We are a consumer brand that sells outdoor hobby products. Many of our customers own an action camera, and we want to offer them a camera quadcopter drone, made for us under contract.

1. Volume: 30,000 a year.
2. It carries one action camera in its waterproof case: 130 g, 64 mm wide, 46 mm high and 31 mm deep, with a lens port 10 mm further forward. The case has two lugs, 3 mm thick, 3.2 mm apart and 15 mm across, for an M5 screw. The lug axis lies 8.5 mm from the case.
3. The owner can tilt the camera at least 50° each way. On the ground it stays at least 15 mm clear at any tilt.
4. It hovers for 0.13 h (just under 8 minutes) with camera and guards.
5. Full throttle lifts at least 1.3 times that weight throughout the flight.
6. With guards fitted it fits within 600 x 600 mm and 200 mm height, and weighs at most 950 g with the camera.
7. The owner can fit or remove propeller guards. A push of 3 N anywhere on a guard must not bring it into the blades.
8. The battery comes out for charging without tools, and unplugging it makes everything dead.
9. A blocked propeller loses power within half a second. All motors stop if the handset's signal is lost. The handset, supplied separately, must reach 100 m in the open.
10. The pilot can tell nose from tail at dusk.
11. Camera accessories get a trigger line and up to 0.5 A.
12. It is used in dry weather on grass and tarmac, with some dust. No rain rating is needed.
13. Owners can replace propellers, legs and guards with common hand tools, and can tell left-hand from right-hand propellers.

---

**What has to be lifted**

The mass budget is 600 g plus the 130 g camera, 730 g in all. The pieces as drawn add up to more: about 790 g with the camera, and 63 g for four guards. I size the drives for 853 g. Each rotor then carries 0.853 x 9.81 / 4 = 2.1 N in hover. The brief asks for 1.3 times that; I aim for 1.6, or 3.4 N, because a pack sags as it empties.

**Large, slow propellers**

Hover power falls as the propeller grows. Four 244 mm propellers, with axes 180 mm from the centre, leave 360 / √2 − 244 = 11 mm between neighbouring discs. The ideal power is 9 W per rotor. I allow 30 mN m at 4,300 rpm, which is 13.5 W at the shaft.

Propellers of 150 mm would make a more compact aircraft, but need 244 / 150 = 1.6 times the power. The flight would drop below 5 minutes.

The pack is a two-cell lithium polymer, 7.4 V and 2,000 mAh. With a fifth held in reserve and 90 W drawn, it lasts 7.4 x 2.0 x 0.8 / 90 = 0.13 h.

**Why there is a gear**

A small brushed motor needs only one transistor to control it. The chosen one runs free at 45,000 rpm on 7.4 V, so it gives about 1.57 mN m per ampere. Driving the propeller directly would take 30 / 1.57 = 19 A and lose 19² x 0.17 = 61 W in each winding. Brushless motors could do without the gear and have no brushes to wear, but each needs a three-phase controller. I accept brush wear.

One spur stage of 12 and 72 teeth, module 0.4, gives 6:1 at 16.8 mm between axes. Full throttle needs 48 mN m at 5,450 rpm, or 8 mN m at the motor before losses. With losses that is about 6.3 A. Thrust grows with speed squared, so (5,450 / 4,300)² = 1.6.

The tooth force is 48 / 14.4 = 3.3 N, about 5 MPa at the root of a 4 mm wide acetal tooth. The pinion is brass, hobbed on its bore.

**Keeping the gears true and the lift off the upper bearing**

One carrier in glass-filled nylon holds the motor and both bearings, so one moulding sets the gear centres. The pinion is 5.84 mm across its tips and passes through the 6.05 mm pilot, which then takes the motor's 6 mm boss.

Two 3 x 8 x 4 ball bearings stand 15 mm apart on a spacer. Lift pulls the shaft's collar against the lower bearing, and that bearing against its shoulder. The upper bearing slides, with 0.2 mm to its own shoulder, so tightening the propeller nut does not load the balls.

The gear's hub ends in a 5.5 mm hexagon that drives the propeller, while the shaft centres it. The motor's fan draws air through the pod top's neck and blows it out through the vented pod bottom.

**Two shells instead of a hub and tubes**

Tube arms would add a clamped joint at each end of every arm, and the wires would have to be threaded through. I make body, arms and pod rings as two ABS shells that meet at one seam, with 1.4 mm walls. Closed, each arm is a box, and the wires are simply laid in.

Lift hardly loads it. At the inner end of the lens window the lever is about 73 mm, so the moment is 3.4 x 73 = 248 N mm. Over 24 mm of height and at least 20 mm² of remaining floor that is at most 0.5 MPa. Hard landings matter more and need a drop test.

**Camera under the belly, battery above it**

A camera ahead of the nose would have a free view, but 130 g at 91 mm moves the balance by 130 x 91 / 853 = 14 mm. The front rotors would carry 11% more and use up much of the lift margin. Under the bay, 14 mm behind the centre, the shift is 2 mm.

The fork has three lugs, which take the case's two in 3.2 mm slots. Its axis is 79.5 mm above the floor. The lens port's lower edge swings at 59.3 mm radius, so at least 20 mm remains at any tilt.

The battery slides out through a latched rear door. A wall across the bay's front stops it in a crash. An open loop of slack in the power lead lets battery and plugs come right outside before they are parted.

**Legs and feet**

Legs moulded with the lower shell would save eight screws, but one broken leg would scrap the shell. Each leg is a separate ABS channel on two screws. A soft TPE pad grips the ground and is held by barbed pegs.

**Guards that come off**

A guard's root enters a slot in the pod, snaps round two carrier posts and takes two screws, driven through the vents. The shells stay closed. The rim stands level with the blade tips and 12.5 mm outside them. The guards are polypropylene, which bends without cracking. Band, spokes and rim are open channels with 1.1 mm walls, which gives depth without thick sections.

**Electronics and wiring**

The flight board sits in silicone grommets on a tray above the battery, to keep rotor vibration from its inertial sensor. A blocked motor would take 7.4 / 0.24 = 31 A through winding, arm wiring and pack, and at part throttle that share of 31 A. The controller limits each motor to 8 A, but below 8 / 31 = 26% throttle a blocked one never gets there. So the controller compares each current with what a blocked motor would take at the throttle it is really given, and stops a motor that stays above 60% of that for 0.3 s. A free rotor starting at 8 A leaves that range at 1,300 rpm, or 136 rad/s. With about 0.06 g m² to turn and 60 mN m to do it, that takes 136 x 0.06 / 60 = 0.14 s. In hover the rotors turn at 4,300 rpm, far above it. A fresh pack gives 8.4 V, and full throttle then takes about 7.6 A, close to the limit but only a quarter of what a blocked motor would take. So a motor that drags is stopped only when it stays at 8 A and above 40% of a blocked motor's current for 2 s.

Motor and lamp pairs lie in notches in each arm. The battery lead is gripped in the tray, so a pull does not reach its solder joints. A quarter-wave wire serves the 2.4 GHz receiver. The switch board beside the bay carries two accessory sockets on their own 0.75 A fuse.

**Moulding at 30,000 a year**

That volume justifies a mould for every plastic piece. The pods are alike, so their pieces run at 120,000. Walls are drafted and screw bosses cored. Slides are needed only for the nose lamp's collar and the fork's cheeks. The rotor shaft is headed from wire, then ground.

**Assembly and service**

1. Build the four drives.
2. Fit lenses, lamp boards, switch board and door into the lower shell. The tray then traps the door's pegs.
3. Screw in each drive together with its pod bottom, and plug in the leads.
4. Close the shells from below, then fit pod tops, legs and fork.
5. Fit propellers and spinners, then the battery and the camera.

A propeller comes off after its spinner and one M2 nut. One pip marks a clockwise propeller and its pod, two an anticlockwise one.

**Check against the brief**

1. Volume: the processes suit 30,000 a year, but the output of moulds and assembly line isn't shown and has to be worked out from their cycle times; not costed.
2. Camera joint: met, two lugs in 3.2 mm slots.
3. Tilt and clearance: met, 63° at the shorter end and 20 mm at the lowest point.
4. Hover time: 0.13 h by calculation, with no margin beyond the reserve, and the deeper spokes of item 7 will draw on that. To be tested with them fitted.
5. Lift: estimated at 1.6 times the weight at 7.4 V and 1.45 at 7 V. To be tested to the end of a flight.
6. Size and mass: met, about 542 mm square with guards, 179 mm high and 853 g. The aircraft is over its own 730 g budget.
7. Guard push: missed. The estimate leaves 6 to 8 mm at the rim's middle but only 1 mm for an upward push on a corner. This is the weakest margin, and warm polypropylene could use it up. The spokes must be made deeper on their underside, away from the blades. How much deeper has to be worked out for a warm guard, counting the twist of the open channels as well as their bending, and then tested with 3 N all round the rim; the added mass comes out of the hover's reserve.
8. Battery: met, no tools, and the plug isolates everything.
9. Blocked propeller: 0.3 s at any throttle, by calculation, once the controller has the rule above. This, the stop on lost signal and the 100 m range are to be tested, and also that no motor is stopped wrongly at spin-up or when it speeds up in flight.
10. Dusk: not shown yet. There are a nose lamp and four arm lamps, but the arm lamps are alike and the nose lamp is hidden from behind. The rear pair must get another colour; then to be tested.
11. Accessories: trigger line and 0.75 A fuse provided; to be tested under load.
12. Dry use: the pods are vented and unsealed, so fine dust can reach the gears. To be tested.
13. Replacement: met, with a small cross-head driver and a 4 mm socket driver, which reaches the propeller nut inside its spigot.

Two more points stay open: brush life is unproven, and the open door has no stop of its own, so it can swing against the camera until one is added at its hinge. Brushes that give out in the air bring the aircraft down, so the controller counts the motors' hours and refuses to start beyond a limit. That limit is half the shortest life among twelve motors run at hover load, a test still to be done. New motors then mean opening the shells and resetting the count.

The model that follows doesn't have the deeper spokes, the door's stop or the rear lamps' colour yet. Its notes on the controller still stop a motor only after 0.3 s at 8 A, and count no hours. I will not release it until all of these are put right, and the spokes' depth and the hour limit are both settled.

design.py (build123d, millimetres) builds the pieces and their assembly, and ends with product, the parts list, where each made piece names the folder of its shop programs. Its other words: bodies: what moves as one, the first standing still; joins: how the copies of a body hold; joints: a tree, each at 0 in the pose drawn; after: joints that move first; holds_by: the pair that keeps a setting, or hand, or load; stops: copies that meet at the end of a range; couples: gears, screws, belts and cables; cables: drawn only; order: each copy with the way it comes from, and how far; show: about six seconds of the product at work; comes_out: pulls right out; beside: lies by the product; limbs: a latch, tab or flap that bends as part of its piece; yearly: how many are made in a year; spec: the ratings, loads, sizes and flows of such a product; drives: what moves each axis; tools: tool points with their payload; balances: it walks, flies, swims or balances. Part 1 of 3:

FILE: design.py
"""Camera quadcopter: two moulded shells, four geared brushed drives, four legs, a battery bay and a camera fork."""
import functools
import math

from build123d import *


# In the pieces the nose points to -y; STANCE turns the whole airframe round.
# Heights count from the seam between the shells, unless they say otherwise.
# On an arm, u runs outward along the diagonal and v across it, toward the waist.
SEAM = 126  # above the floor
WALL = 1.4
DRAFT = 1.5
ROTOR_U = 180
ARM_V = 6.3  # middle line of lens, leg and crests
POD_TURN = -5

# Thread-forming screws: pilots, bosses and wells
PILOT_D, CLEAR_D, BOSS_D, WELL_D, WELL_BOSS_D = 1.6, 2.3, 4.2, 4.3, 6.7
HEAD_SEAT, SHELL_JOINT = -5, -3.5  # of the screws that close the shells

# Each side of the airframe sweeps from pod to pod: outer edge (u, v), inner edge (u, v), top, bottom
ARM_ROWS = [((43.3, 43.3), (10, 10), 15, -22), ((51, 37), (23, -3.5), 15, -22), ((60.5, 32.2), (37.5, -15), 15, -22),
            ((71, 29.2), (54, -19.8), 14.5, -22), ((85, 26.8), (77, -16), 13, -21.8), ((101, 24.5), (99, -12), 11.3, -17.8),
            ((117, 22.3), (117, -9.8), 10, -16), ((133, 20), (133, -7.7), 9, -15.7), ((149, 17.7), (149, -5.7), 8.3, -15.6),
            ((166, 15), (166, -3.7), 7.8, -15.6)]
ARM_LEAN, KEEL_R, ARM_ROUND = 10, 4, 0.75
BELLY = -22
FLANGE = [(88, 22), (97, 25), (114, 25.5), (123, 28.8), (143, 27.3), (170, 20), (163, -12.5), (134, -15), (124, -13.3), (103, -12.8), (93, -9)]
FLANGE_TOP, FLANGE_BOTTOM = 2.6, -6.5
FLANGE_SCREWS = [(123, 23.6), (131, -10.4)]
CRESTS = [((62, 110, 10.5, 8.5), (89, 95, 1.5, 19.5)), ((96, 146, 8.5, 6.5), (119, 123, 2.5, 14))]  # base and top: from u, to u, half width, z
ARM_RIBS = [(66, -12), (82, -0.5)]  # u, top: they spread the leg's load to the flanks
MOTOR_WIRE_V, LAMP_WIRE_V, WIRE_Z, MOTOR_WIRE_D, LAMP_WIRE_D = 4.5, 10.3, -2.5, 1.6, 0.9  # in the outer rib's notches
WAIST_X, GILL_Y = 61, (-12, 0, 12)
DIMPLE_U, DIMPLE_D, DIMPLE_DEPTH = 143, 3, 0.4  # one under each arm, and one between the bay's studs
WAIST_SCREW, NOSE_SCREW, TAIL_SCREW = (58, 31.5), (20, -56), (26, 63)  # x, y
TAIL_LOBE_D, TAIL_LOBE_TOP = 12, 9

# Dome: an oval of this profile (half width, z), with a sunk canopy and a fin
DOME = [(47.5, 0), (45.9, 7.8), (43.1, 15.3), (38.7, 22.4), (33, 28.4), (26.5, 33.4), (19, 37.1), (11, 39.2), (2.8, 40)]
DOME_HALF_LENGTH = 76
CANOPY_DEPTH, CANOPY_OVAL = 1.3, (29, 62)
CANOPY_FRONT = [(20.5, -36), (16, -47), (9, -56), (0, -59)]
CANOPY_FRONT_END = (8, -2)
CANOPY_SIDE = [(22.5, -30), (26, -8), (25, 15), (13.5, -5)]
CANOPY_REAR = [(22, 23), (18, 38), (10, 50), (0, 54)]
CANOPY_REAR_END = (8, 8)
FIN = [(-36, 58, 6, 23), (-27, 52, 5.6, 31), (-17, 38, 5, 39), (-6, 26, 4, 44.5), (3, 17, 2.4, 47)]  # from y, to y, half width, z

# Chin under the nose: half width, half length, z
CHIN = [(47.5, 76, 0), (46.3, 74, -3), (44, 69, -8), (41, 62.5, -14), (35.5, 53.5, -21.5), (26, 41.5, -30)]
CHIN_BACK = 28
LAMP_AT, LAMP_TILT, LAMP_D, LAMP_BORE, LAMP_COLLAR_D, LAMP_COLLAR = (0, -70.3, -6.7), 36, 8, 8.3, 10.8, 2.2
LAMP_RIM = -2.1  # of the LED, behind the wall

# Battery bay, door and pack
BAY_HALF, BAY_FRONT, BAY_REAR, BAY_BOTTOM = 32.2, -48, 57.6, -33
BAY_END_R, BAY_SIDE_R = 13, 7
DOOR_HALF, DOOR_REAR, DOOR_GAP, DOOR_OPEN = 23.3, 62.5, 0.3, 132
DOOR_RIBS, DOOR_RIB_H = (8, 21.8), 2
HINGE_Y, HINGE_Z, PEG_D, PEG_END, KNUCKLE_D = 45, -32.6, 3, 27.2, 4.4
HINGE_LUG_X, HINGE_LUG_D, HINGE_LUG_BOTTOM = 26, 7.4, -35.8
LATCH_W, LATCH_BASE_W, LATCH_BASE_L, LATCH_END, LATCH_Z = 12, 16, 5, 81, -9.8
LATCH_T, LATCH_TIP_T, LATCH_ROOT_R, LATCH_BEND = 1.8, 1.4, 0.8, 7.5
CATCH_Y, CATCH_H, CATCH_GAP = 72, 1.7, 0.5  # the bent tongue's barb leans 0.3 toward the catch, and still springs up
STUD_X, STUD_Y, STUD_L, STUD_W, STUD_H = 12, -27, 8, 4, 2.4
GATE_Y, GATE_D = 5, 3.6  # the sprue's stub, under the camera fork
PACK_L, PACK_W, PACK_H, PACK_X = 80, 34, 18, 3
PACK_FRONT, PACK_FLOOR, PACK_OUT = -38.5, -29.2, 58  # front and floor when it is home, and how far it is drawn out
PLUG_X, PLUG_Z, PLUG_L, PLUG_D, PLUG_PITCH = -18.8, 9.8, 19, 7.4, 8.2
TRAY_Z, TRAY_HALF, TRAY_FRONT, TRAY_REAR = -9.8, 29, -38, 48
TRAY_SCREW, TRAY_RIB_X, TRAY_RIB_H, TRAY_BEAM_H = (33.5, 31), 13, 3, 5.5
PACK_PLAY, LEAD_D = 0.7, 3  # beside the battery, which swells with age; its 16 AWG lead
LEAD_COLLARS = [(-26, 36.2), (-26, 40.6)]  # behind the plugs and outboard of their way
LOOP_AT, LOOP_R, LOOP_LEAN, LOOP_PITCH = (-21.8, 24, -20.5), 9.5, 20, 3.3  # the two leads' loops, with the battery drawn out
RAIL_END, RAIL_RAMP, GUIDE_H, GUIDE_SPLAY = 43, 10, 1.5, 20
FOAM_W, FOAM_L, FOAM_T, FOAM_Y = 30, 8, 2, -32  # the battery squeezes one by 30% under the tray, and stops on another

# Boards
BOARD_W, BOARD_L, BOARD_T, BOARD_Z, BOARD_SCREW, BOARD_HOLE, BOARD_CORNER = 66, 54, 1.6, -1.8, (TRAY_RIB_X, 22), 2.2, 1.5
GROMMET_D, GROMMET_WAIST, GROMMET_BORE, GROMMET_LIP, GROMMET_SQUEEZED = 6.5, 4, 3, 1.5, 1.3  # the flight board floats in four
BOARD_POST_TOP, STEP_L, STEP_THREAD_L = BOARD_Z - GROMMET_SQUEEZED, BOARD_T + 2 * GROMMET_SQUEEZED, 5  # the screw's step sets the squeeze
SWITCH_X, SWITCH_Z, SWITCH_SCREW_Y, SWITCH_BOARD_W, SWITCH_BOARD_L = -42.5, -15.5, 22.5, 12, 51
SOCKETS = [(4, 13), (3, -12.5)]  # poles, y
MOTOR_SOCKET, LAMP_SOCKET, NOSE_SOCKET, LINK_SOCKET = (26.5, 19.5), (29, 9.5), (0, -23), (-29, 0)  # x, y on the flight board
BATTERY_PADS, AERIAL_PAD, AERIAL_L = [(-20, -3.3), (-20, 3.3)], (0, 24.5), 30
LAMP_PADS, LINK_PADS = [(-13.2, 3), (-13.2, 0)], [(x, -4) for x in (-4.2, -1.4, 1.4, 4.2)]
VH, PH = (3.96, 8.5, 10.9, 16.5), (2, 4.5, 6, 8)  # JST connectors: pitch, depth, height of the socket, height when mated
LAMP_BOARD_Z, LAMP_BOARD_L, LAMP_BOARD_W, LAMP_BOARD_T, LAMP_SCREW = -8.5, 41, 11, 1, 17.5
LENS_U, LENS_L, LENS_W, LENS_FACE, LENS_SEAT, LENS_WALL, LENS_GRID = 119, 23, 13, -17.2, -13.6, 1.2, 2.3

# Pod
POD_R, POD_TOP, POD_BOTTOM, POD_SEAT, POD_FLOOR = 25.5, 6, -16.6, -16, -14.6
POD_SCREW_R, POD_SCREW_ANGLES, RING_SCREW_R = 18, (52, -52, 120, -120), 20
COVER_POST_R, COVER_POST_ANGLES, COVER_POST_D, COVER_EYE_T, COVER_GAP = 17.2, (76, -76), 4, 1.7, 0.25
POST_COLLAR_H, POST_COLLAR_BORE = 4, 4.15  # a drive stands upright in four of these before it is screwed
GUARD_SLOT_HALF, GUARD_T, GUARD_SCREW_R, GUARD_SCREW_ANGLES = 21.5, 3, 15, (28, -28)
PIP_W, PIP_H, PIP_PITCH = 1.6, 0.5, 3  # one pip marks a clockwise propeller and its pod, two an anticlockwise one
STEP_R, STEP_TOP, HUMP_R, NECK_R, NECK_TOP, NECK_HOLE_D, COVER_FOOT = 19.3, 17, 12, 10.7, 21.5, 10, 3
CONE_R, CONE_TIP_R, CONE_BOTTOM, LOBE_R, CONE_HOLE_D, CONE_SEAT = 23, 11.2, -29, 12.4, 7, -18
VENT_ANGLES, VENT_IN, VENT_OUT, DRIVER_HOLE_D = (*GUARD_SCREW_ANGLES, *COVER_POST_ANGLES, 99, -99), 12.8, 20, 4.1
LOBE_VENT_ANGLES = (105, 135, 165, 195, 225, 255)

# Drive: one spur stage of 6:1
MODULE, PINION_TEETH, GEAR_TEETH, SHIFT, BACKLASH = 0.4, 12, 72, 0.3, 0.05
MOTOR_OFFSET, PINION_TIP_D = MODULE * (PINION_TEETH + GEAR_TEETH) / 2, MODULE * (PINION_TEETH + 2 + 2 * SHIFT)
MOTOR_D, MOTOR_FLATS, MOTOR_L, MOTOR_CAP, MOTOR_BOSS_D, MOTOR_SHAFT_D, MOTOR_SCREW = 20, 15.5, 32, 5, 6, 2, 6
DECK_Z, DECK_TOP, DECK_R, DECK_LOBE_R = 6.5, 8.2, 17.6, 10.2
MOTOR_PILOT_D, MOTOR_SCREW_HOLE = 6.05, 2.4  # the pinion passes through, and the motor's boss then fixes the gears' centres
MOTOR_VENT_X, MOTOR_VENT_W, MOTOR_VENT_L = 5.7, 2.6, 6  # its fan draws air in here, from the pod top's neck, and blows it out by the pod bottom
BEARING_BORE, BEARING_D, BEARING_W, TUBE_D = 3, 8, 4, 11.6
SPACER_D, SPACER_BORE, SPACER_L = 6, 3.2, 15
TUBE_BOTTOM = DECK_TOP - SPACER_L - 2 * BEARING_W
SEAT_D, CRUSH, CRUSH_RIBS, CRUSH_RIB_D = 8.15, 0.1, 6, 1.2  # the lower bearing is pressed into ribs, against the shoulder that takes the lift
SLIP, END_FLOAT = 0.02, 0.2  # the upper one slides in a plain seat and stays off its shoulder, so that the nut never loads the balls
GEAR_Z, GEAR_W, GEAR_HUB_D, GEAR_MOUTH_D, GEAR_MOUTH_L, GEAR_LAND = 9.6, 4, 7, 3.2, 1, 6
HEX_FLATS, HEX_L, HEX_PLAY = 5.5, 4, 0.1  # the gear's hub ends in a hexagon that drives the propeller
PINION_Z, PINION_W, PINION_BORE, PINION_CHAMFER, PINION_LEAD = 8.8, 5.5, 2, 0.3, 0.7
LAND, PRESS = 2.8, 0.05  # the length of a moulded seat that has no draft, and its interference
SHAFT_D, SHAFT_FLAT, COLLAR_D, COLLAR_H = BEARING_BORE - 0.01, 1.1, 4.4, 1.2
FLAT_Z, SHOULDER_Z, SHAFT_STEP, SHAFT_END, THREAD_D, THREAD_PITCH = DECK_TOP - 0.5, 35.4, 0.8, 44.5, 2, 0.4

# Propeller: radius, leading edge, trailing edge, blade angle, thickness, height of the leading edge
HUB_D, HUB_BOTTOM, HUB_TOP, SPIGOT_D, SPIGOT_H = 16.5, 23.5, 36, 12.6, 3
HUB_BOSS_D, HUB_BORE, HUB_SEAT = 8.6, 3, HUB_BOTTOM + HEX_L
BLADE = [(6.8, 4, -4, 30, 3, 32.6), (14, 6.8, -8.5, 26, 2.7, 33.2), (24, 9.8, -13, 22, 2.4, 33.6), (36, 11, -14.8, 19, 2.2, 33.6),
         (52, 10.6, -13.6, 16, 2, 33.2), (70, 9.7, -11.4, 13.5, 1.8, 32.8), (88, 8.7, -9.2, 11.5, 1.6, 32.4),
         (105, 7.8, -7.2, 10, 1.5, 32), (122, 6.8, -5.4, 9, 1.4, 31.7)]
BLADE_EDGE, TIP_R = 0.8, 3  # edges thick enough to fill
WASHER_T, NUT_H, DAMPER_D, DAMPER_T, DAMPER_SQUEEZED = 0.3, 2.2, 5, 1.5, 1.2
SPINNER = [(7.8, 0), (7.5, 4.5), (6.3, 9.5), (4.3, 14), (2.4, 16.4), (0, 17)]
SPINNER_BOSS_D, SPINNER_BOSS_Z, SPINNER_THREAD_L = 4, WASHER_T + NUT_H + DAMPER_SQUEEZED, 5.6  # screwed on against a silicone washer, which locks it

# Leg, with heights from the floor: u, top of its back, half widths at the shoulder and at the open edge, depth of a step
LEG_ROWS = [(44, 150, 8.2, 9.2, 6), (58, 134, 8.2, 9, 6), (71, 118.5, 8, 8.8, 6), (84, 102.5, 7.7, 8.3, 6), (97, 85.5, 7.2, 7.7, 6),
            (109, 69, 6.8, 7.3, 6), (119, 54, 6.7, 7.6, 5.8), (128, 39, 6.9, 9.6, 5.5), (135, 27.5, 7.8, 11.8, 4.8),
            (142, 18, 9.5, 11.8, 3.8), (150, 11.5, 10.4, 11, 2.7), (159, 8.5, 10.4, 10.8, 2)]
LEG_EDGE = [[(55, 93)], [(59, 86), (70, 80.5), (85, 70.5), (96, 60.5)], [(98, 60.5), (110, 46), (122, 29), (130, 16), (131.5, 9)]]
FOOT_CHEEKS = [((144, 12.8, 2), (128, 7, 19)), ((148, 11.9, 2), (131, 6.3, 20))]  # where the steps run out, at the sole and above: front u, half width, z
LEG_ROOT, LEG_HEEL, LEG_TOE, LEG_SEAT, LEG_PLATE, LEG_WALL = 47, 132, 157.5, -22.6, 2, 1.5
LEG_SCREWS, LEG_GATE_U, LEG_PEG_U, LEG_PEG_D = (54, 66), 60, 75, 3
PAD_T, PAD_W, TOE_R = 2, 20.4, 7
PAD_PEGS, PAD_HOLE_DEPTHS, PAD_PEG_D, PAD_PEG_L, PAD_PRESS, PAD_BARB = (140, 150), (14, 6.5), 2.6, 5.5, 0.25, 0.55

# Guard, about the rotor's axis: channels that open upward, and a rim at the height of the blade tips
GUARD_FRONT, GUARD_CORNER, GUARD_BALL = (137, 39), (102, 96), (74, 119)
GUARD_KNEES, GUARD_FORKS, GUARD_ROOTS = [(105, 46), (93, 57)], [(49.5, 29.3), (48, 35.3)], [(20.8, 18.7), (16.9, 22.4)]
GUARD_TOP, GUARD_RIM_H, GUARD_ROOT_H = 33, 5, 10
GUARD_OVER = [(31, 0), (112, 6), (128, 17), (133.5, GUARD_TOP)]  # the spokes' upper and lower edges: radius, z
GUARD_UNDER = [(31, -GUARD_ROOT_H), (114, -1.5), (133, 12.5), (138, GUARD_TOP - GUARD_RIM_H)]
GUARD_BAR, GUARD_WALL, GUARD_BALL_D, GUARD_BAND_R, GUARD_BAND_ANGLE = 4.4, 1.1, 10, 28, 42
GUARD_LOBE_D, GUARD_EYE_D, GUARD_POCKET_ANGLES = 5.2, 7.8, (18, 31, -18, -31)
GUARDS_AT, GUARD_PITCH, GUARD_TURN = (-250, -285), (66, -4), 115

# Camera fork: the usual action-camera joint, three 3 mm lugs 15 across with 3.2 mm slots, for an M5 screw
FORK_Y, FORK_PLATE, FORK_PLATE_H, FORK_RIM = 14, 28, 5, 1.2
FORK_SCREW, FORK_FLOOR = 10, 1.8
FORK_SEAT = BAY_BOTTOM - FORK_PLATE_H + FORK_FLOOR
PIVOT_Z, LUG_T, LUG_SLOT, LUG_D, FORK_BOSS, FORK_HOLE_D = -46.5, 3, 3.2, 15, 4, 5.3
LUG_X, FORK_HALF, DOME_NUT_FLATS = (LUG_T + LUG_SLOT) / 2, 1.5 * LUG_T + LUG_SLOT, 8
CAMERA_W, CAMERA_H, CAMERA_L, CAMERA_DROP = 64, 46, 31, 8.5

# Arms in the order front left, front right, rear right, rear left: direction, hand of the frame
ARMS = [(-45, 1), (-135, -1), (135, 1), (45, -1)]
ROTOR_NAMES = ["front left", "front right", "rear right", "rear left"]
BLADE_ANGLES = [-58, -117, -160, 136]
ON_Z = (Align.CENTER, Align.CENTER, Align.MIN)
UNDER_Z = (Align.CENTER, Align.CENTER, Align.MAX)


def lean(height, angle=DRAFT):
    return abs(height) * math.tan(math.radians(angle))


def on_arms(u, v, z=0, turn=0):
    """The same place on each of the four arms."""
    return [Rot(0, 0, way) * Pos(u, hand * v, z) * Rot(0, 0, hand * turn) for way, hand in ARMS]


def corners(x, y, z=0):
    return [Pos(i * x, j * y, z) for i in (1, -1) for j in (1, -1)]


def both_sides(x, y, z=0):
    return [Pos(x, y, z), Pos(-x, y, z)]


def round_pod(r, angles, z=0):
    return [Rot(0, 0, a) * Pos(r, 0, z) for a in angles]


def in_each(frames, places):
    return [frame * place for frame in frames for place in places]


def copies(shape, places):
    return [place * shape for place in places]


PODS = on_arms(ROTOR_U, 0, 0, POD_TURN)
MOTOR_AT = Pos(-MOTOR_OFFSET, 0, 0)
POD_POSTS = round_pod(POD_SCREW_R, POD_SCREW_ANGLES)
COVER_POSTS = round_pod(COVER_POST_R, COVER_POST_ANGLES)
GUARD_POSTS = round_pod(GUARD_SCREW_R, GUARD_SCREW_ANGLES)
FLANGE_PLACES = [place for u, v in FLANGE_SCREWS for place in on_arms(u, v)]
RING_PLACES = in_each(PODS, [Pos(RING_SCREW_R, 0, 0)])
BODY_PLACES = corners(*WAIST_SCREW) + both_sides(*NOSE_SCREW) + both_sides(*TAIL_SCREW)
LEG_PLACES = [place for u in LEG_SCREWS for place in on_arms(u, ARM_V)]
LENSES = on_arms(LENS_U, ARM_V)
LAMP_PLACES = in_each(LENSES, both_sides(LAMP_SCREW, 0))
SWITCH_PLACES = [Pos(SWITCH_X, y, 0) for y in (SWITCH_SCREW_Y, -SWITCH_SCREW_Y)]
FORK_PLACES = in_each([Pos(0, FORK_Y, 0)], corners(FORK_SCREW, FORK_SCREW))
NOSE_LAMP = Pos(LAMP_AT) * Rot(90 + LAMP_TILT, 0, 0)
GILLS = [place for y in GILL_Y for place in both_sides(WAIST_X + abs(y) / 9, y)]


def post(d, z0, z1, draft=0.5):
    """A round boss or core pin, d across at z0, that narrows toward z1."""
    with BuildPart(Plane.XY.offset(min(z0, z1))) as part:
        radii = (d / 2, d / 2 - lean(z1 - z0, draft))[::1 if z1 > z0 else -1]
        if draft:
            Cone(*radii, abs(z1 - z0), align=ON_Z)
        else:
            Cylinder(d / 2, abs(z1 - z0), align=ON_Z)
    return part.part


def pin(d, z0, z1):
    return post(d, z0, z1, 0)


def block(length, width, z0, z1, draft=1.0, r=0.0):
    """A rib, pad or window, length x width at z0, that narrows toward z1."""
    with BuildPart() as part:
        for z, less in ((z0, 0), (z1, lean(z1 - z0, draft))):
            with BuildSketch(Plane.XY.offset(z)):
                if r:
                    RectangleRounded(length - 2 * less, width - 2 * less, r - less)
                else:
                    Rectangle(length - 2 * less, width - 2 * less)
        loft(ruled=True)
    return part.part


def hexagon(flats, z0, z1, draft=0.5):
    """A hexagonal peg or socket, flats across at z0, that narrows toward z1."""
    with BuildPart() as part:
        for z, less in ((z0, 0), (z1, lean(z1 - z0, draft))):
            with BuildSketch(Plane.XY.offset(z)):
                RegularPolygon(flats / 2 - less, 6, major_radius=False)
        loft(ruled=True)
    return part.part


def crush_ribs(d, floor, mouth):
    """Ribs round a seat that leave d between them, each with a lead-in toward the mouth."""
    end = floor + math.copysign(LAND, mouth - floor)
    with BuildPart() as ribs:
        with PolarLocations((d + CRUSH_RIB_D) / 2, CRUSH_RIBS, start_angle=30):
            add([pin(CRUSH_RIB_D, floor, end), post(CRUSH_RIB_D, end, end + math.copysign(0.9, mouth - floor), 20)])
    return ribs.part


def figure_eight(r, lobe_r, z0, z1, draft=DRAFT):
    """The outline round rotor and motor."""
    with BuildPart() as part:
        add([post(2 * r, z0, z1, draft), MOTOR_AT * post(2 * lobe_r, z0, z1, draft)])
    return part.part


# ---------------------------------------------------------------- airframe

def arm_section(outer, inner, height, inset):
    """A section from inner to outer edge: leaning flanks and round shoulders. With an inset, the room inside it."""
    span, way = outer - inner, math.copysign(1, height)
    radius = (ARM_ROUND * height if height > 0 else KEEL_R) - inset
    side, base, top = inset / math.cos(math.radians(ARM_LEAN)), -1 if inset else 0, abs(height) - inset
    slope = lean(1, ARM_LEAN)
    with BuildSketch(Plane(inner, x_dir=span, z_dir=span.cross(Vector(0, 0, way)))) as section:
        Polygon((side + slope * base, base), (span.length - side - slope * base, base),
                (span.length - side - slope * top, top), (side + slope * top, top), align=None)
        fillet(section.vertices().group_by(Axis.Y)[-1], radius)
    return section.sketch


@functools.cache
def side_bodies(upper, inset=0.0):
    """The left and the right side of a shell, each from its front pod through the waist to its rear pod."""
    front = [[(Rot(0, 0, ARMS[0][0]) * Pos(*edge)).position for edge in row[:2]] + [row[2 if upper else 3]] for row in ARM_ROWS]
    rear = [[Vector(p.X, -p.Y, 0) for p in row[:2]] + row[2:] for row in front[1:]]
    with BuildPart() as side:
        loft([arm_section(*row, inset) for row in front[::-1] + rear])
    return [side.part, side.part.mirror(Plane.YZ)]


def flanges(z, inset=0.0):
    """The ledges along the seam of each arm, which hold its two screws."""
    with BuildPart() as flange:
        for level in (-math.copysign(bool(inset), z), z - math.copysign(inset, z)):
            with BuildSketch(Plane.XY.offset(level)):
                Polygon(*FLANGE[::-1], align=None)
                offset(amount=-inset - level / z * lean(z, 3) - 0.01, kind=Kind.INTERSECTION)
        loft(ruled=True)
    return [Rot(0, 0, way) * (flange.part if hand > 0 else flange.part.mirror(Plane.XZ)) for way, hand in ARMS]


def pod_rings(z, inset=0.0):
    with BuildPart() as ring:
        add(post(2 * (POD_R - inset), -math.copysign(bool(inset), z), z, 0.5 if z > 0 else 1))
        if z > 0:
            fillet(ring.edges().group_by(Axis.Z)[-1], 2.5 - inset)
        elif not inset:
            chamfer(ring.edges().group_by(Axis.Z)[0], 0.6)
    return copies(ring.part, PODS)


@functools.cache
def dome(inset=0.0):
    """The oval dome, or what lies that far inside it."""
    half, top = DOME[0][0], DOME[-1][1]
    with BuildPart() as body:
        for r, z in DOME:
            with BuildSketch(Plane.XY.offset(z * (top - inset) / top)):
                Ellipse(r / half * (DOME_HALF_LENGTH - inset), r / half * (half - inset), rotation=90)
        loft()
    return body.part


def canopy_panels():
    with BuildPart() as panels:
        with BuildSketch(Plane.XY.offset(FIN[0][3] / 2)):
            for rim, end in ((CANOPY_FRONT, CANOPY_FRONT_END), (CANOPY_REAR, CANOPY_REAR_END)):
                with BuildLine():
                    Spline(*rim, *[(-x, y) for x, y in rim[-2::-1]])
                    Polyline(rim[0], end, (-end[0], end[1]), (-rim[0][0], rim[0][1]))
                make_face()
            for side in (1, -1):
                points = [(side * x, y) for x, y in CANOPY_SIDE]
                with BuildLine():
                    ThreePointArc(*points[:3])
                    Polyline(points[2], points[3], points[0])
                make_face()
        extrude(amount=FIN[-1][3], dir=(0, 0, 1))
    return panels.part


def fin(inset=0.0):
    with BuildPart() as body:
        for k, (y0, y1, half, z) in enumerate(FIN):
            with BuildSketch(Plane.XY.offset(z - inset * (k > 2))):
                with Locations((0, (y0 + y1) / 2)):
                    Ellipse((y1 - y0) / 2 - 2 * inset, half - inset, rotation=90)
        loft()
    return body.part


def crests(inset=0.0):
    """Two faceted crests on the back of each arm."""
    out = []
    for rows in CRESTS:
        with BuildPart() as crest:
            for u0, u1, half, z in rows:
                with BuildSketch(Plane.XY.offset(z - 1.3 * inset)):
                    with Locations(((u0 + u1) / 2, 0)):
                        Rectangle(u1 - u0, 2 * half - inset)
            loft(ruled=True)
        out += copies(crest.part, on_arms(0, ARM_V))
    return out


@functools.cache
def upper_skin():
    with BuildPart() as skin:
        add(dome())
        add(canopy_panels() - dome(CANOPY_DEPTH), mode=Mode.SUBTRACT)
        add(fin())
        add(side_bodies(True))
        add(crests() + flanges(FLANGE_TOP))
        add(pod_rings(POD_TOP))
        with BuildPart(mode=Mode.PRIVATE) as lobe:
            add(post(TAIL_LOBE_D, 0, TAIL_LOBE_TOP, 3))
            fillet(lobe.edges().group_by(Axis.Z)[-1], 3)
        add(copies(lobe.part, both_sides(*TAIL_SCREW)))
        add(copies(block(4.4, 8, 0, 4, 10), GILLS))
        pips = [pod * Pos(POD_R - 4.2, n * PIP_PITCH, 0) for k, pod in enumerate(PODS) for n in range(1 + k % 2)]
        add(copies(block(PIP_W, PIP_W, POD_TOP, POD_TOP + PIP_H, 3), pips))
    return skin.part


def upper_openings():
    with BuildPart() as opening:
        add(figure_eight(STEP_R + COVER_GAP, HUMP_R + COVER_GAP, COVER_FOOT - 0.2, STEP_TOP, -0.5))
        add(MOTOR_AT * post(2 * (HUMP_R + COVER_GAP) - 0.1, 0, COVER_FOOT - 0.2, -0.5))
    return copies(opening.part, PODS)


def upper_stubs():
    """The ends of the screw bosses, which reach below the seam."""
    return copies(post(BOSS_D, 0, SHELL_JOINT, 0.7), FLANGE_PLACES + RING_PLACES + BODY_PLACES)


def upper_pilots():
    return (copies(post(PILOT_D, SHELL_JOINT, FLANGE_TOP - 1), FLANGE_PLACES + RING_PLACES)
            + copies(post(PILOT_D, SHELL_JOINT, POD_TOP - 2), BODY_PLACES))


@functools.cache
def upper_room():
    with BuildPart() as room:
        add(dome(WALL))
        with BuildPart(mode=Mode.SUBTRACT):  # the wall follows the sunk canopy
            with BuildSketch(Plane.XY.offset(FIN[0][3] / 2)):
                Ellipse(*CANOPY_OVAL)
            extrude(amount=FIN[-1][3])
            add(dome(WALL + CANOPY_DEPTH), mode=Mode.SUBTRACT)
        add(fin(WALL))
        add(side_bodies(True, WALL))
        add(crests(WALL) + flanges(FLANGE_TOP, WALL))
        add(pod_rings(POD_TOP - WALL, WALL))
        add(copies(post(TAIL_LOBE_D - 2 * WALL, -1, TAIL_LOBE_TOP - 2.2, 5), both_sides(*TAIL_SCREW)))
        add(copies(post(BOSS_D, 0, DOME[-1][1], -0.5), FLANGE_PLACES + RING_PLACES + BODY_PLACES), mode=Mode.SUBTRACT)
        add(copies(Pos(POD_R - 2, 0, 0) * block(5.4, 2, 0, POD_TOP, -1), PODS), mode=Mode.SUBTRACT)  # ties each ring's boss to its wall
    return room.part


@functools.cache
def make_upper_shell():
    with BuildPart() as shell:
        add(upper_skin())
        add(upper_room(), mode=Mode.SUBTRACT)
        add(upper_stubs())
        add(upper_openings() + upper_pilots(), mode=Mode.SUBTRACT)
    return shell.part


@functools.cache
def bay(inset=0.0):
    """The battery bay, or the room inside it."""
    with BuildPart() as body:
        with Locations((0, (BAY_FRONT + BAY_REAR) / 2, 0)):
            add(block(2 * (BAY_HALF - inset), BAY_REAR - BAY_FRONT - 2 * inset, 0, BAY_BOTTOM + inset, DRAFT))
        fillet(body.edges().filter_by(Axis.X).group_by(Axis.Z)[0], BAY_END_R - inset)
        fillet([e for e in body.edges() if abs(e.center().X) > 1 and e.center().Z < -1], BAY_SIDE_R - inset)
    return body.part


def chin(inset=0.0):
    with BuildPart() as body:
        for half, length, z in CHIN:
            with BuildSketch(Plane.XY.offset(z)):
                Ellipse(half - 1.2 * inset, length - 1.4 * inset)
        loft()
        split(bisect_by=Plane.XZ.offset(CHIN_BACK + inset), keep=Keep.TOP)
    return body.part


def tail_shelf(inset=0.0):
    """Closes the dome above the door."""
    with BuildPart() as body:
        for z in (0, FLANGE_BOTTOM + inset):
            with BuildSketch(Plane.XY.offset(z)):
                Ellipse(DOME[0][0] - inset + z / 5, DOME_HALF_LENGTH - inset + z / 5)
        loft(ruled=True)
        split(bisect_by=Plane.XZ.offset(-FORK_Y - inset), keep=Keep.BOTTOM)
        add(copies(post(TAIL_LOBE_D - 2 * inset, 0, FLANGE_BOTTOM + inset, 3), both_sides(*TAIL_SCREW)))
    return body.part


def door_opening(less=0.0):
    front = HINGE_Y - KNUCKLE_D / 2 - DOOR_GAP + less
    with BuildPart() as opening:
        with Locations((0, (front + DOOR_REAR) / 2, 0)):
            add(block(2 * (DOOR_HALF + DOOR_GAP - less), DOOR_REAR - front, HINGE_LUG_BOTTOM - 1, FLANGE_BOTTOM - less))
    return opening.part


def lamp_collar():
    return NOSE_LAMP * post(LAMP_COLLAR_D + 0.2, -WALL, LAMP_COLLAR, DRAFT)


@functools.cache
def lower_skin():
    with BuildPart() as skin:
        add(bay())
        add(chin())
        add(tail_shelf())
        add(side_bodies(False))
        add(flanges(FLANGE_BOTTOM))
        add(pod_rings(POD_BOTTOM))
        add(copies(MOTOR_AT * post(2 * LOBE_R, POD_SEAT, FLANGE_BOTTOM + 1, -1), PODS))
        add(copies(block(LEG_ROWS[3][0] - LEG_ROOT, 17, BELLY + 1, LEG_SEAT, 10, 2), on_arms((LEG_ROWS[3][0] + LEG_ROOT) / 2, ARM_V)))
        add(copies(post(LEG_PEG_D, LEG_SEAT, LEG_SEAT - LEG_PLATE + 0.2, 3), on_arms(LEG_PEG_U, ARM_V)))
        add(copies(block(2.6, 4, 0, -8, 6), GILLS))
        add(copies(block(STUD_W, STUD_L, BAY_BOTTOM, BAY_BOTTOM - STUD_H, 5, 1), both_sides(STUD_X, STUD_Y)))
        add([Pos(0, GATE_Y, 0) * post(GATE_D, BAY_BOTTOM, FORK_SEAT, 2), *copies(post(BOSS_D + 0.2, BAY_BOTTOM, FORK_SEAT, 1), FORK_PLACES)])
        with BuildPart(mode=Mode.PRIVATE) as lug:
            add(post(HINGE_LUG_D, BAY_BOTTOM + 5, HINGE_LUG_BOTTOM, 2))
            fillet(lug.edges().group_by(Axis.Z)[0], 1)
        add(copies(lug.part, both_sides(HINGE_LUG_X, HINGE_Y)))
        add(Pos(0, CATCH_Y + 1, 0) * block(LATCH_W - 2, 2, FLANGE_BOTTOM, FLANGE_BOTTOM - CATCH_H))  # the latch's catch
        add(lamp_collar())
    return skin.part


@functools.cache
def lower_hollows():
    """Wells, windows and recesses that open downward."""
    shell_screws = FLANGE_PLACES + RING_PLACES + BODY_PLACES
    with BuildPart() as pod_floor:
        add(figure_eight(CONE_R - 2, LOBE_R - WALL - 0.3, POD_SEAT - 1, POD_FLOOR + 0.5, 0))
        add(copies(block(16, 7, POD_SEAT - 1, POD_FLOOR + 0.5, 0, 3), round_pod(POD_SCREW_R + 4.5, POD_SCREW_ANGLES)), mode=Mode.SUBTRACT)
        add(Pos(RING_SCREW_R + 3.5, 0, 0) * block(16, 9, POD_SEAT - 1, POD_FLOOR + 0.5, 0, 4), mode=Mode.SUBTRACT)
        add(figure_eight(CONE_R + 0.2, LOBE_R + 0.2, POD_SEAT - 2, POD_SEAT, 0))
        add(copies(pin(CLEAR_D, POD_SEAT - 1, POD_FLOOR + 0.5), POD_POSTS))
    with BuildPart() as well:
        add(post(WELL_D, HEAD_SEAT, BELLY - 4, -0.5))
        add(pin(CLEAR_D, HEAD_SEAT, SHELL_JOINT + 0.5))
    return [copies(pod_floor.part, PODS) + [door_opening()]
            + copies(block(LENS_L + 0.3, LENS_W + 0.3, LENS_SEAT + 0.5, BELLY, -1), LENSES)
            + [Pos(SWITCH_X, y, 0) * block(5.8, 2 * poles + 3.2, BELLY + 2, BELLY - 1, -2, 1.2) for poles, y in SOCKETS]
            + copies(post(DIMPLE_D, DIMPLE_DEPTH, -1, -10), [*on_arms(DIMPLE_U, ARM_V, ARM_ROWS[-1][3]), Pos(0, STUD_Y, BAY_BOTTOM)])
            + copies(post(4, LEG_SEAT + 0.6, LEG_SEAT - 1, -5), on_arms(LEG_GATE_U, ARM_V))  # clears the leg's sprue
            + [Pos(SWITCH_X, 0, 0) * block(4, 6.5, BELLY + 2, BELLY - 1, -2, 0.6)],
            copies(well.part, shell_screws)]


def lower_slots():
    """The pegs' cradles and the guards' slots, which open upward."""
    with BuildPart() as cradle:
        add(block(2 * PEG_END + 0.6, PEG_D + 0.3, HINGE_Z, PACK_FLOOR + 4, -1))
        with Locations(Location((0, 0, HINGE_Z), (0, 90, 0))):
            Cylinder(PEG_D / 2 + 0.15, 2 * PEG_END + 0.6)
    slot = Pos(POD_R - 5, 0, 0) * block(18, 2 * GUARD_SLOT_HALF, -GUARD_T - 0.2, 0, -3)
    return [Pos(0, HINGE_Y, 0) * cradle.part] + copies(slot, PODS)


def lamp_bore():
    return NOSE_LAMP * pin(LAMP_BORE, -WALL - 2, LAMP_COLLAR + 1)


def battery_track():
    """Two rails between two guides, all ramped at the mouth, and the buttressed wall that takes the battery's whole end in a crash"""
    foot, wall, guide = BAY_BOTTOM + WALL - 0.5, PACK_FRONT - FOAM_T, PACK_W / 2 + PACK_PLAY + 0.6

    def rib(length, top, ramp):
        with BuildPart() as part:
            for z, end, width in ((foot, length, 1.2), (top, length - ramp, 1.05)):
                with BuildSketch(Plane.XY.offset(z)):
                    Rectangle(width, end, align=(Align.CENTER, Align.MIN))
            loft(ruled=True)
        return part.part

    with BuildPart() as track:
        with Locations(*[(PACK_X + x, wall - 0.5) for x in (-8.5, 12)]):
            add(rib(RAIL_END + 2 - wall, PACK_FLOOR, RAIL_RAMP))
        for side in (1, -1):
            with Locations((PACK_X + side * guide, wall - 0.5)):
                add(rib(RAIL_END - RAIL_RAMP + 1 - wall, PACK_FLOOR + GUIDE_H, 0.1))
            with Locations(Location((PACK_X + side * guide, RAIL_END - RAIL_RAMP), -side * GUIDE_SPLAY)):
                add(rib(RAIL_RAMP, PACK_FLOOR + GUIDE_H, RAIL_RAMP / 2))
        with Locations((PACK_X, wall - 0.67)):
            add(block(2 * guide + 1.6, 1.2, PACK_FLOOR + PACK_H - 1, foot, -0.5))
        with Locations(*[(PACK_X + x, wall - 0.5) for x in (-14, -3, 8)]):
            with Locations(Rot(0, 0, 180)):
                add(rib(16, PACK_FLOOR + PACK_H - 1, 10))
    return track.part


@functools.cache
def lower_room():
    floor = BAY_BOTTOM + WALL

    def boss(top, bottom):
        with BuildPart() as part:
            add(post(BOSS_D, top, BAY_BOTTOM, -0.5))
            add(post(PILOT_D, top, bottom), mode=Mode.SUBTRACT)
        return part.part

    with BuildPart() as collar:
        mouth = POD_FLOOR + POST_COLLAR_H
        add(post(BOSS_D + 2.4, POD_FLOOR, mouth, 1))
        add([post(POST_COLLAR_BORE, POD_FLOOR, mouth, -0.5), post(POST_COLLAR_BORE + 0.8, mouth, mouth - 0.8, 30)], mode=Mode.SUBTRACT)
    with BuildPart() as well:
        add(post(WELL_BOSS_D, SHELL_JOINT, BAY_BOTTOM, -0.5))
    with BuildPart() as cup:  # centres a boss of the upper shell
        add(post(WELL_BOSS_D, SHELL_JOINT, SHELL_JOINT + 1.5, 1))
        add(post(BOSS_D + 0.1, SHELL_JOINT, SHELL_JOINT + 1.5, -4), mode=Mode.SUBTRACT)
    with BuildPart() as room:
        add(bay(WALL))
        add(chin(WALL))
        add(tail_shelf(WALL))
        add(side_bodies(False, WALL))
        add(flanges(FLANGE_BOTTOM, WALL))
        add(pod_rings(POD_FLOOR, WALL))
        add(copies(MOTOR_AT * post(2 * (LOBE_R - WALL), POD_FLOOR, 1, -1), PODS))
        add(copies(well.part, FLANGE_PLACES + RING_PLACES) + copies(well.part + cup.part, BODY_PLACES), mode=Mode.SUBTRACT)
        add(copies(block(LENS_L + 4, 30, LENS_SEAT, BELLY, -2), LENSES) + copies(collar.part, in_each(PODS, POD_POSTS)), mode=Mode.SUBTRACT)
        add(copies(post(BOSS_D + 0.2, LEG_SEAT + 8.4, BAY_BOTTOM, -0.5), LEG_PLACES)
            + copies(boss(LAMP_BOARD_Z, LAMP_BOARD_Z - 5.6), LAMP_PLACES)
            + copies(boss(SWITCH_Z, SWITCH_Z - 5), SWITCH_PLACES)
            + copies(post(BOSS_D, floor + 1.2, BAY_BOTTOM, -3), FORK_PLACES)
            + copies(boss(TRAY_Z, TRAY_Z - 5.6), corners(*TRAY_SCREW)), mode=Mode.SUBTRACT)
        add(copies(Pos(POD_R - 1.5, 0, 0) * block(3.6, 3, SHELL_JOINT, POD_SEAT, -0.6), PODS), mode=Mode.SUBTRACT)  # ties each ring's well to its wall
        for u, top in ARM_RIBS:
            add(copies(block(1.1, 60, top, BELLY, -0.6), on_arms(u, ARM_V)), mode=Mode.SUBTRACT)
        for v, d in ((MOTOR_WIRE_V, MOTOR_WIRE_D), (LAMP_WIRE_V, LAMP_WIRE_D)):
            add(copies(block(3, 2 * d + 0.4, WIRE_Z - d / 2 - 0.3, 0, -2), on_arms(ARM_RIBS[-1][0], v)))
        add(battery_track(), mode=Mode.SUBTRACT)
    return room.part


def lower_pilots():
    """For the screws of legs and camera fork."""
    return copies(post(PILOT_D, LEG_SEAT - 1, LEG_SEAT + 7), LEG_PLACES) + copies(post(PILOT_D, FORK_SEAT - 1, FORK_SEAT + 4.8), FORK_PLACES)


@functools.cache
def make_lower_shell():
    with BuildPart() as shell:
        add(lower_skin())
        add(lower_room(), mode=Mode.SUBTRACT)
        for hollows in lower_hollows():
            add(hollows, mode=Mode.SUBTRACT)
        add(lower_slots() + lower_pilots() + [lamp_bore()], mode=Mode.SUBTRACT)
    return shell.part


@functools.cache
def make_battery_door():
    """Shut, about its hinge."""
    rear, catch, end = BAY_REAR - lean(LATCH_Z) - HINGE_Y, CATCH_Y - CATCH_GAP - HINGE_Y, LATCH_END - HINGE_Y
    z, barb = LATCH_Z - HINGE_Z, FLANGE_BOTTOM - DOOR_GAP - HINGE_Z
    thin = z + LATCH_TIP_T
    with BuildPart() as door:
        with Locations((0, -HINGE_Y, -HINGE_Z)):
            add(bay())
            add(bay(WALL), mode=Mode.SUBTRACT)
            add(door_opening(DOOR_GAP), mode=Mode.INTERSECT)
        with BuildPart():  # ribs inside, up to the tongue's root
            with Locations(*[place for x in DOOR_RIBS for place in both_sides(x, 0)]):
                add(block(1.5, 2 * rear + 2, -1, z + LATCH_T, 0.6))
            with Locations((0, -HINGE_Y, -HINGE_Z)):
                add(bay(WALL / 2), mode=Mode.INTERSECT)
                add(bay(WALL + DOOR_RIB_H), mode=Mode.SUBTRACT)
        split(bisect_by=Plane.XZ, keep=Keep.BOTTOM)
        with BuildSketch(Plane.YZ):
            Circle(KNUCKLE_D / 2)
        extrude(amount=DOOR_HALF - 0.3, both=True)
        with BuildSketch(Plane.YZ):
            Circle(PEG_D / 2)
        extrude(amount=PEG_END, both=True)
        with BuildPart():  # sprung tongue; its barb is square to the catch, so that only a finger frees it
            with BuildSketch(Plane.YZ) as side:
                low, high, root = z - 1.1 * LATCH_ROOT_R, z + LATCH_T + 1.1 * LATCH_ROOT_R, rear - 0.1
                Polygon((rear - 1, low), (root, low), (root, z), (end, z), (end, thin), (catch, thin), (catch, barb), (catch - 0.6, barb),
                        (catch - 4, thin), (root, z + LATCH_T), (root, high), (rear - 1, high), align=None)
                fillet(side.vertices().group_by(Axis.X)[1].sort_by(Axis.Y)[1:3], LATCH_ROOT_R)
                with Locations(*[(end - 1 - 1.8 * k, z) for k in range(3)]):  # grip ribs, beyond the tail's rim
                    Circle(0.5)
            extrude(amount=LATCH_BASE_W / 2, both=True)
            with BuildPart(mode=Mode.INTERSECT):
                add([block(LATCH_W, 2 * end, z - 1, barb + 1, -0.5, 2), block(LATCH_BASE_W - 0.2, 2 * (rear + LATCH_BASE_L), z - 1, barb + 1, -0.5, 1)])
            with Locations((0, end, 0)):
                add(block(2.2, 9, z - 1, barb + 1, 0.5, 1), mode=Mode.SUBTRACT)
    return door.part


@functools.cache
def make_board_tray():
    """Roofs the battery, carries the flight board, grips the battery lead and traps the door's pegs"""
    top = TRAY_Z + WALL
    with BuildPart() as tray:
        with BuildSketch(Plane.XY.offset(TRAY_Z)):
            with Locations((0, (TRAY_FRONT + TRAY_REAR) / 2)):
                RectangleRounded(2 * TRAY_HALF, TRAY_REAR - TRAY_FRONT, 2)
            with Locations((0, TRAY_REAR - 1)):  # the door shuts on this tab
                Rectangle(LATCH_W, BAY_REAR - lean(TRAY_Z) - WALL - TRAY_REAR + 0.98, align=(Align.CENTER, Align.MIN))
            with Locations((0, TRAY_SCREW[1]), (0, -TRAY_SCREW[1])):  # ears
                Rectangle(2 * TRAY_SCREW[0], WELL_BOSS_D - 1)
            with GridLocations(11, 20, 2, 3):  # cooling windows
                RectangleRounded(7, 15, 2, mode=Mode.SUBTRACT)
        extrude(amount=WALL)
        with Locations(*both_sides(TRAY_RIB_X, 0)):
            add(block(1.1, 2 * TRAY_SCREW[1], top, top + TRAY_RIB_H))
        with Locations((0, 10), (0, -10)):
            add(block(2 * TRAY_RIB_X, 1.1, top, top + TRAY_RIB_H))
        with Locations((0, TRAY_SCREW[1]), (0, -TRAY_SCREW[1])):
            add(block(2 * TRAY_SCREW[0], 1.2, top, top + TRAY_BEAM_H, 0.6))
        with Locations(*corners(*TRAY_SCREW)):  # each beam ends in a well round its screw
            add(post(WELL_BOSS_D + 0.4, TRAY_Z, top + TRAY_BEAM_H, 1))
            add([post(WELL_D, top, top + TRAY_BEAM_H, -1), pin(CLEAR_D, TRAY_Z, top)], mode=Mode.SUBTRACT)
        with Locations(*corners(*BOARD_SCREW)):
            add(post(GROMMET_D - 0.7, top, BOARD_POST_TOP, 1))
            add(post(PILOT_D, BOARD_POST_TOP, TRAY_Z + 1), mode=Mode.SUBTRACT)
        with Locations(*LEAD_COLLARS):  # each wire is pushed in from the edge, into a collar that takes the pull off its solder joint
            add(post(LEAD_D + 2.6, top, top + TRAY_RIB_H, 1))
            add([post(LEAD_D - 0.1, TRAY_Z, top + TRAY_RIB_H, -1), Pos(-5, 0, 0) * block(10, LEAD_D - 0.8, TRAY_Z, top + TRAY_RIB_H, -1)], mode=Mode.SUBTRACT)
        with Locations(*both_sides(PEG_END - 1.7, HINGE_Y)):
            add(block(2.8, PEG_D - 0.1, HINGE_Z + PEG_D / 2 + 0.15, TRAY_Z, -0.7))
    return tray.part


@functools.cache
def make_camera_fork():
    """About the tilt axis."""
    top = BAY_BOTTOM - PIVOT_Z
    under = top - FORK_PLATE_H
    with BuildPart() as fork:
        add([block(FORK_PLATE, FORK_PLATE, top, under, 3, 2), block(FORK_PLATE + 2, FORK_PLATE + 2, top, top - FORK_RIM, 3, 3)])
        add(block(FORK_PLATE - 2 * WALL, FORK_PLATE - 2 * WALL, top, under + FORK_FLOOR, 3, 1), mode=Mode.SUBTRACT)
        add(copies(pin(CLEAR_D, top, under), corners(FORK_SCREW, FORK_SCREW)), mode=Mode.SUBTRACT)
        add(Pos(0, GATE_Y - FORK_Y, 0) * pin(GATE_D + 1, top, under + FORK_FLOOR - 0.5), mode=Mode.SUBTRACT)  # clears the shell's sprue
        with BuildSketch(Plane.YZ) as lug:
            Circle(LUG_D / 2)
            Polygon((-LUG_D / 2, 0), (LUG_D / 2, 0), (LUG_D / 2 + 0.5, under), (-LUG_D / 2 - 0.5, under), align=None)
        extrude(amount=FORK_HALF, both=True)
        add(copies(block(LUG_SLOT, 2 * LUG_D, under, -LUG_D, -0.5), both_sides(LUG_X, 0)), mode=Mode.SUBTRACT)
        with Locations(Rot(0, -90, 90)):
            mouth = FORK_HALF + FORK_BOSS
            add(post(LUG_D - 2, FORK_HALF, mouth, 5))
            add([pin(FORK_HOLE_D, -FORK_HALF, FORK_HALF), hexagon(DOME_NUT_FLATS + 0.2, FORK_HALF, mouth, -0.5)], mode=Mode.SUBTRACT)
            add(crush_ribs(DOME_NUT_FLATS - CRUSH, FORK_HALF, mouth))  # they keep the M5 dome nut when the screw is out
    return fork.part


@functools.cache
def make_arm_lens():
    flange_top = LENS_SEAT + LENS_WALL
    with BuildPart() as lens:
        add(block(LENS_L, LENS_W, LENS_SEAT, LENS_FACE, 2))
        add(block(LENS_L + 2.4, LENS_W + 2.4, LENS_SEAT, flange_top, 0))
        add(block(LENS_L - 2 * LENS_WALL, LENS_W - 2 * LENS_WALL, flange_top, LENS_FACE + 1.5, 2), mode=Mode.SUBTRACT)
        with Locations(*both_sides(LENS_L / 2, 0)):  # the lamp board bears on these
            add(block(1.3, 8, flange_top, LAMP_BOARD_Z))
        with Locations((0, 0, LENS_FACE)):  # grid of grooves that spreads the light
            with GridLocations(LENS_GRID, 0, 9, 1):
                Box(0.5, LENS_W + 1, 0.5, rotation=(0, 45, 0), mode=Mode.SUBTRACT)
            with GridLocations(0, LENS_GRID, 1, 4):
                Box(LENS_L + 1, 0.5, 0.5, rotation=(45, 0, 0), mode=Mode.SUBTRACT)
    return lens.part


# ---------------------------------------------------------------- pods and drives

def pod_top_body(inset=0.0):
    with BuildPart() as body:
        for r, top, edge, at in ((STEP_R, STEP_TOP, 2.2, Pos()), (HUMP_R, STEP_TOP - 0.6, 2, MOTOR_AT), (NECK_R, NECK_TOP, 2, Pos())):
            with BuildPart(at):
                add(post(2 * (r - inset), COVER_FOOT, top - inset, DRAFT))
                fillet(edges().group_by(Axis.Z)[-1], edge - inset)
    return body.part


@functools.cache
def make_pod_top():
    with BuildPart() as cover:
        add(pod_top_body())
        with BuildPart(mode=Mode.SUBTRACT):  # two posts are screwed to the carrier from below
            add(pod_top_body(WALL))
            add(copies(post(COVER_POST_D, COVER_FOOT, STEP_TOP, -0.5), COVER_POSTS), mode=Mode.SUBTRACT)
        add(copies(post(PILOT_D, COVER_FOOT, STEP_TOP - 2), COVER_POSTS), mode=Mode.SUBTRACT)
        add(pin(NECK_HOLE_D, STEP_TOP, NECK_TOP), mode=Mode.SUBTRACT)
    return cover.part

def pod_bottom_body(inset=0.0):
    with BuildPart() as body:
        with BuildSketch(Plane.XZ):
            Polygon((0, CONE_BOTTOM + inset), (CONE_TIP_R - 0.4 * inset, CONE_BOTTOM + inset), (CONE_R - 0.1 - inset, POD_SEAT - 1.6 + 0.4 * inset),
                    (CONE_R - inset, POD_SEAT), (0, POD_SEAT), align=None)
        revolve(axis=Axis.Z)
        add(MOTOR_AT * post(2 * (LOBE_R - inset), POD_SEAT, CONE_BOTTOM + inset, 1))
    return body.part


def pod_bottom_hollows():
    """Vents, screw wells, the way to the ring's screw and the two holes in the floor."""
    with BuildPart() as vent:
        for z, more in ((CONE_BOTTOM - 1, 0.3), (POD_SEAT - 1.5, 0)):
            with BuildSketch(Plane.XY.offset(z)):
                half = [(VENT_OUT + more, VENT_OUT / 7.5 + more), (VENT_IN - more, VENT_IN / 7.5 + more)]
                Polygon(*[(x, -y) for x, y in half[::-1]], *half, align=None)
        loft(ruled=True)
    return (copies(vent.part, round_pod(0, VENT_ANGLES))
            + copies(block(3.4, 2.6, CONE_BOTTOM - 1, CONE_BOTTOM + 6), in_each([MOTOR_AT], round_pod(LOBE_R - 0.9, LOBE_VENT_ANGLES)))
            + copies(post(WELL_D, CONE_SEAT, CONE_BOTTOM, -1) + pin(CLEAR_D, CONE_SEAT, POD_SEAT), POD_POSTS)
            + [Pos(RING_SCREW_R, 0, 0) * post(DRIVER_HOLE_D, POD_SEAT, CONE_BOTTOM, -1)]
            + copies(pin(CONE_HOLE_D, CONE_BOTTOM - 1, CONE_BOTTOM + WALL), [Pos(), MOTOR_AT]))


def pod_bottom_room():
    with BuildPart() as room:
        add(pod_bottom_body(WALL))
        add(copies(post(WELL_BOSS_D, POD_SEAT, CONE_BOTTOM, -1), POD_POSTS), mode=Mode.SUBTRACT)
        add(copies(block(5, 5, POD_SEAT, CONE_SEAT - 1, -1), round_pod(POD_SCREW_R + 3, POD_SCREW_ANGLES)), mode=Mode.SUBTRACT)
    return room.part


@functools.cache
def make_pod_bottom():
    with BuildPart() as cup:
        add(pod_bottom_body())
        add(pod_bottom_room(), mode=Mode.SUBTRACT)
        add(pod_bottom_hollows(), mode=Mode.SUBTRACT)
    return cup.part


def carrier_outline(top):
    return figure_eight(DECK_R, DECK_LOBE_R, COVER_FOOT, top, 3)


UPPER_SHOULDER, LOWER_SHOULDER = DECK_TOP - BEARING_W - END_FLOAT, TUBE_BOTTOM + BEARING_W


@functools.cache
def make_motor_carrier():
    """A deck on four posts, with the motor under it and the bearing tube through it"""
    with BuildPart() as carrier:
        with Locations((0, 0, DECK_Z)):
            Box(80, 80, DECK_TOP - DECK_Z, align=ON_Z)
        add(copies(post(BOSS_D + 0.2, DECK_Z, POD_FLOOR), POD_POSTS))
        add(copies(block(POD_SCREW_R, WALL, DECK_Z, 0.5), round_pod(POD_SCREW_R / 2, POD_SCREW_ANGLES)))
        add([post(TUBE_D, DECK_Z, TUBE_BOTTOM), *copies(post(COVER_POST_D + 3.2, DECK_Z, COVER_FOOT - COVER_EYE_T, 1), COVER_POSTS)])
        add(carrier_outline(DECK_TOP) + pin(2 * POD_R, POD_FLOOR, COVER_FOOT), mode=Mode.INTERSECT)
        with Locations(*GUARD_POSTS):  # the guard's root is screwed to these
            add(post(BOSS_D + 0.2, DECK_Z, 0))
            add(post(PILOT_D, 0, DECK_TOP), mode=Mode.SUBTRACT)
        add(post(SEAT_D, LOWER_SHOULDER, TUBE_BOTTOM, -0.6), mode=Mode.SUBTRACT)
        add(crush_ribs(BEARING_D - CRUSH, LOWER_SHOULDER, TUBE_BOTTOM))
        add([pin(BEARING_D + SLIP, UPPER_SHOULDER, DECK_TOP), post(BEARING_D + 0.9, DECK_TOP, UPPER_SHOULDER + LAND, 20)], mode=Mode.SUBTRACT)
        add(post(BEARING_D - 0.9, LOWER_SHOULDER, UPPER_SHOULDER), mode=Mode.SUBTRACT)
        with Locations(*COVER_POSTS):  # the pod top's posts stand in these
            add([post(COVER_POST_D + 0.4, COVER_FOOT, DECK_TOP, -1), pin(CLEAR_D, COVER_FOOT, COVER_FOOT - COVER_EYE_T)], mode=Mode.SUBTRACT)
        add(copies(post(PILOT_D, POD_FLOOR, POD_FLOOR + 5.6), POD_POSTS), mode=Mode.SUBTRACT)
        with Locations(MOTOR_AT):
            add([pin(MOTOR_PILOT_D, DECK_Z, DECK_TOP), post(MOTOR_PILOT_D + 0.6, DECK_Z, DECK_Z + 0.4, 45)], mode=Mode.SUBTRACT)
            with Locations(*both_sides(MOTOR_VENT_X, 0)):
                add(block(MOTOR_VENT_W, MOTOR_VENT_L, DECK_Z, DECK_TOP, -1, 1), mode=Mode.SUBTRACT)
            with Locations((0, MOTOR_SCREW), (0, -MOTOR_SCREW)):
                add(pin(MOTOR_SCREW_HOLE, DECK_Z, DECK_TOP), mode=Mode.SUBTRACT)
    return carrier.part


def involute_wheel(teeth, shift):
    """The outline of a 20 degree spur wheel, with a tooth on +x."""
    pitch, alpha = MODULE * teeth / 2, math.radians(20)
    base, tip, root = pitch * math.cos(alpha), pitch + MODULE * (1 + shift), pitch - MODULE * (1.25 - shift)
    thick = (MODULE * (math.pi / 2 + 2 * shift * math.tan(alpha)) - BACKLASH) / (2 * pitch)

    def point(r, side, tooth):
        roll = math.acos(min(base / r, 1))
        angle = side * (thick + math.tan(alpha) - alpha - math.tan(roll) + roll) + 2 * math.pi * tooth / teeth
        return r * math.cos(angle), r * math.sin(angle)

    start = max(base, root)
    radii = [start, (start + tip) / 2, tip]
    with BuildSketch() as wheel:
        with BuildLine():
            for k in range(teeth):
                for side in (-1, 1):
                    ThreePointArc(*[point(r, side, k) for r in radii])
                Line(point(tip, -1, k), point(tip, 1, k))
                Polyline(*dict.fromkeys([point(start, 1, k), point(root, 1, k), point(root, -1, (k + 1) % teeth), point(start, -1, (k + 1) % teeth)]))
        make_face()
    return wheel.sketch


def flatted_bore():
    """The gear's bore: a straight land of the rotor shaft's section under the teeth, and a relief above it."""
    with BuildPart() as bore:
        with BuildSketch(Plane.XY.offset(DECK_TOP + GEAR_MOUTH_L)):
            Circle((SHAFT_D - PRESS) / 2)
            split(bisect_by=Plane.YZ.offset(SHAFT_FLAT - PRESS / 2), keep=Keep.BOTTOM)
        extrude(amount=GEAR_LAND)
        add(post(SHAFT_D + 0.3, DECK_TOP + GEAR_MOUTH_L + GEAR_LAND, HUB_SEAT, -0.5))
    return bore.part


@functools.cache
def make_main_gear():
    """The propeller sits on the hexagon's end"""
    rim, web, shoulder = MODULE * GEAR_TEETH / 2 - 2.2, (GEAR_W - WALL) / 2, HUB_BOTTOM - 0.3
    with BuildPart() as gear:
        extrude(Pos(0, 0, GEAR_Z) * involute_wheel(GEAR_TEETH, -SHIFT), GEAR_W)
        add([post(2 * rim, GEAR_Z, GEAR_Z + web, 5), post(2 * rim, GEAR_Z + GEAR_W, GEAR_Z + GEAR_W - web, 5)], mode=Mode.SUBTRACT)
        with PolarLocations(7.9, 6):
            add(pin(4.5, GEAR_Z, GEAR_Z + GEAR_W), mode=Mode.SUBTRACT)
        add([post(GEAR_HUB_D, GEAR_Z + web, shoulder), post(GEAR_HUB_D, GEAR_Z + web, DECK_TOP, 20), hexagon(HEX_FLATS, shoulder, HUB_SEAT)])
        chamfer(gear.edges().group_by(Axis.Z)[-1], 0.3)
        mouth = DECK_TOP + GEAR_MOUTH_L
        add([flatted_bore(), pin(GEAR_MOUTH_D, DECK_TOP, mouth), post(GEAR_MOUTH_D, mouth, mouth + 0.5, 59)], mode=Mode.SUBTRACT)
    return gear.part
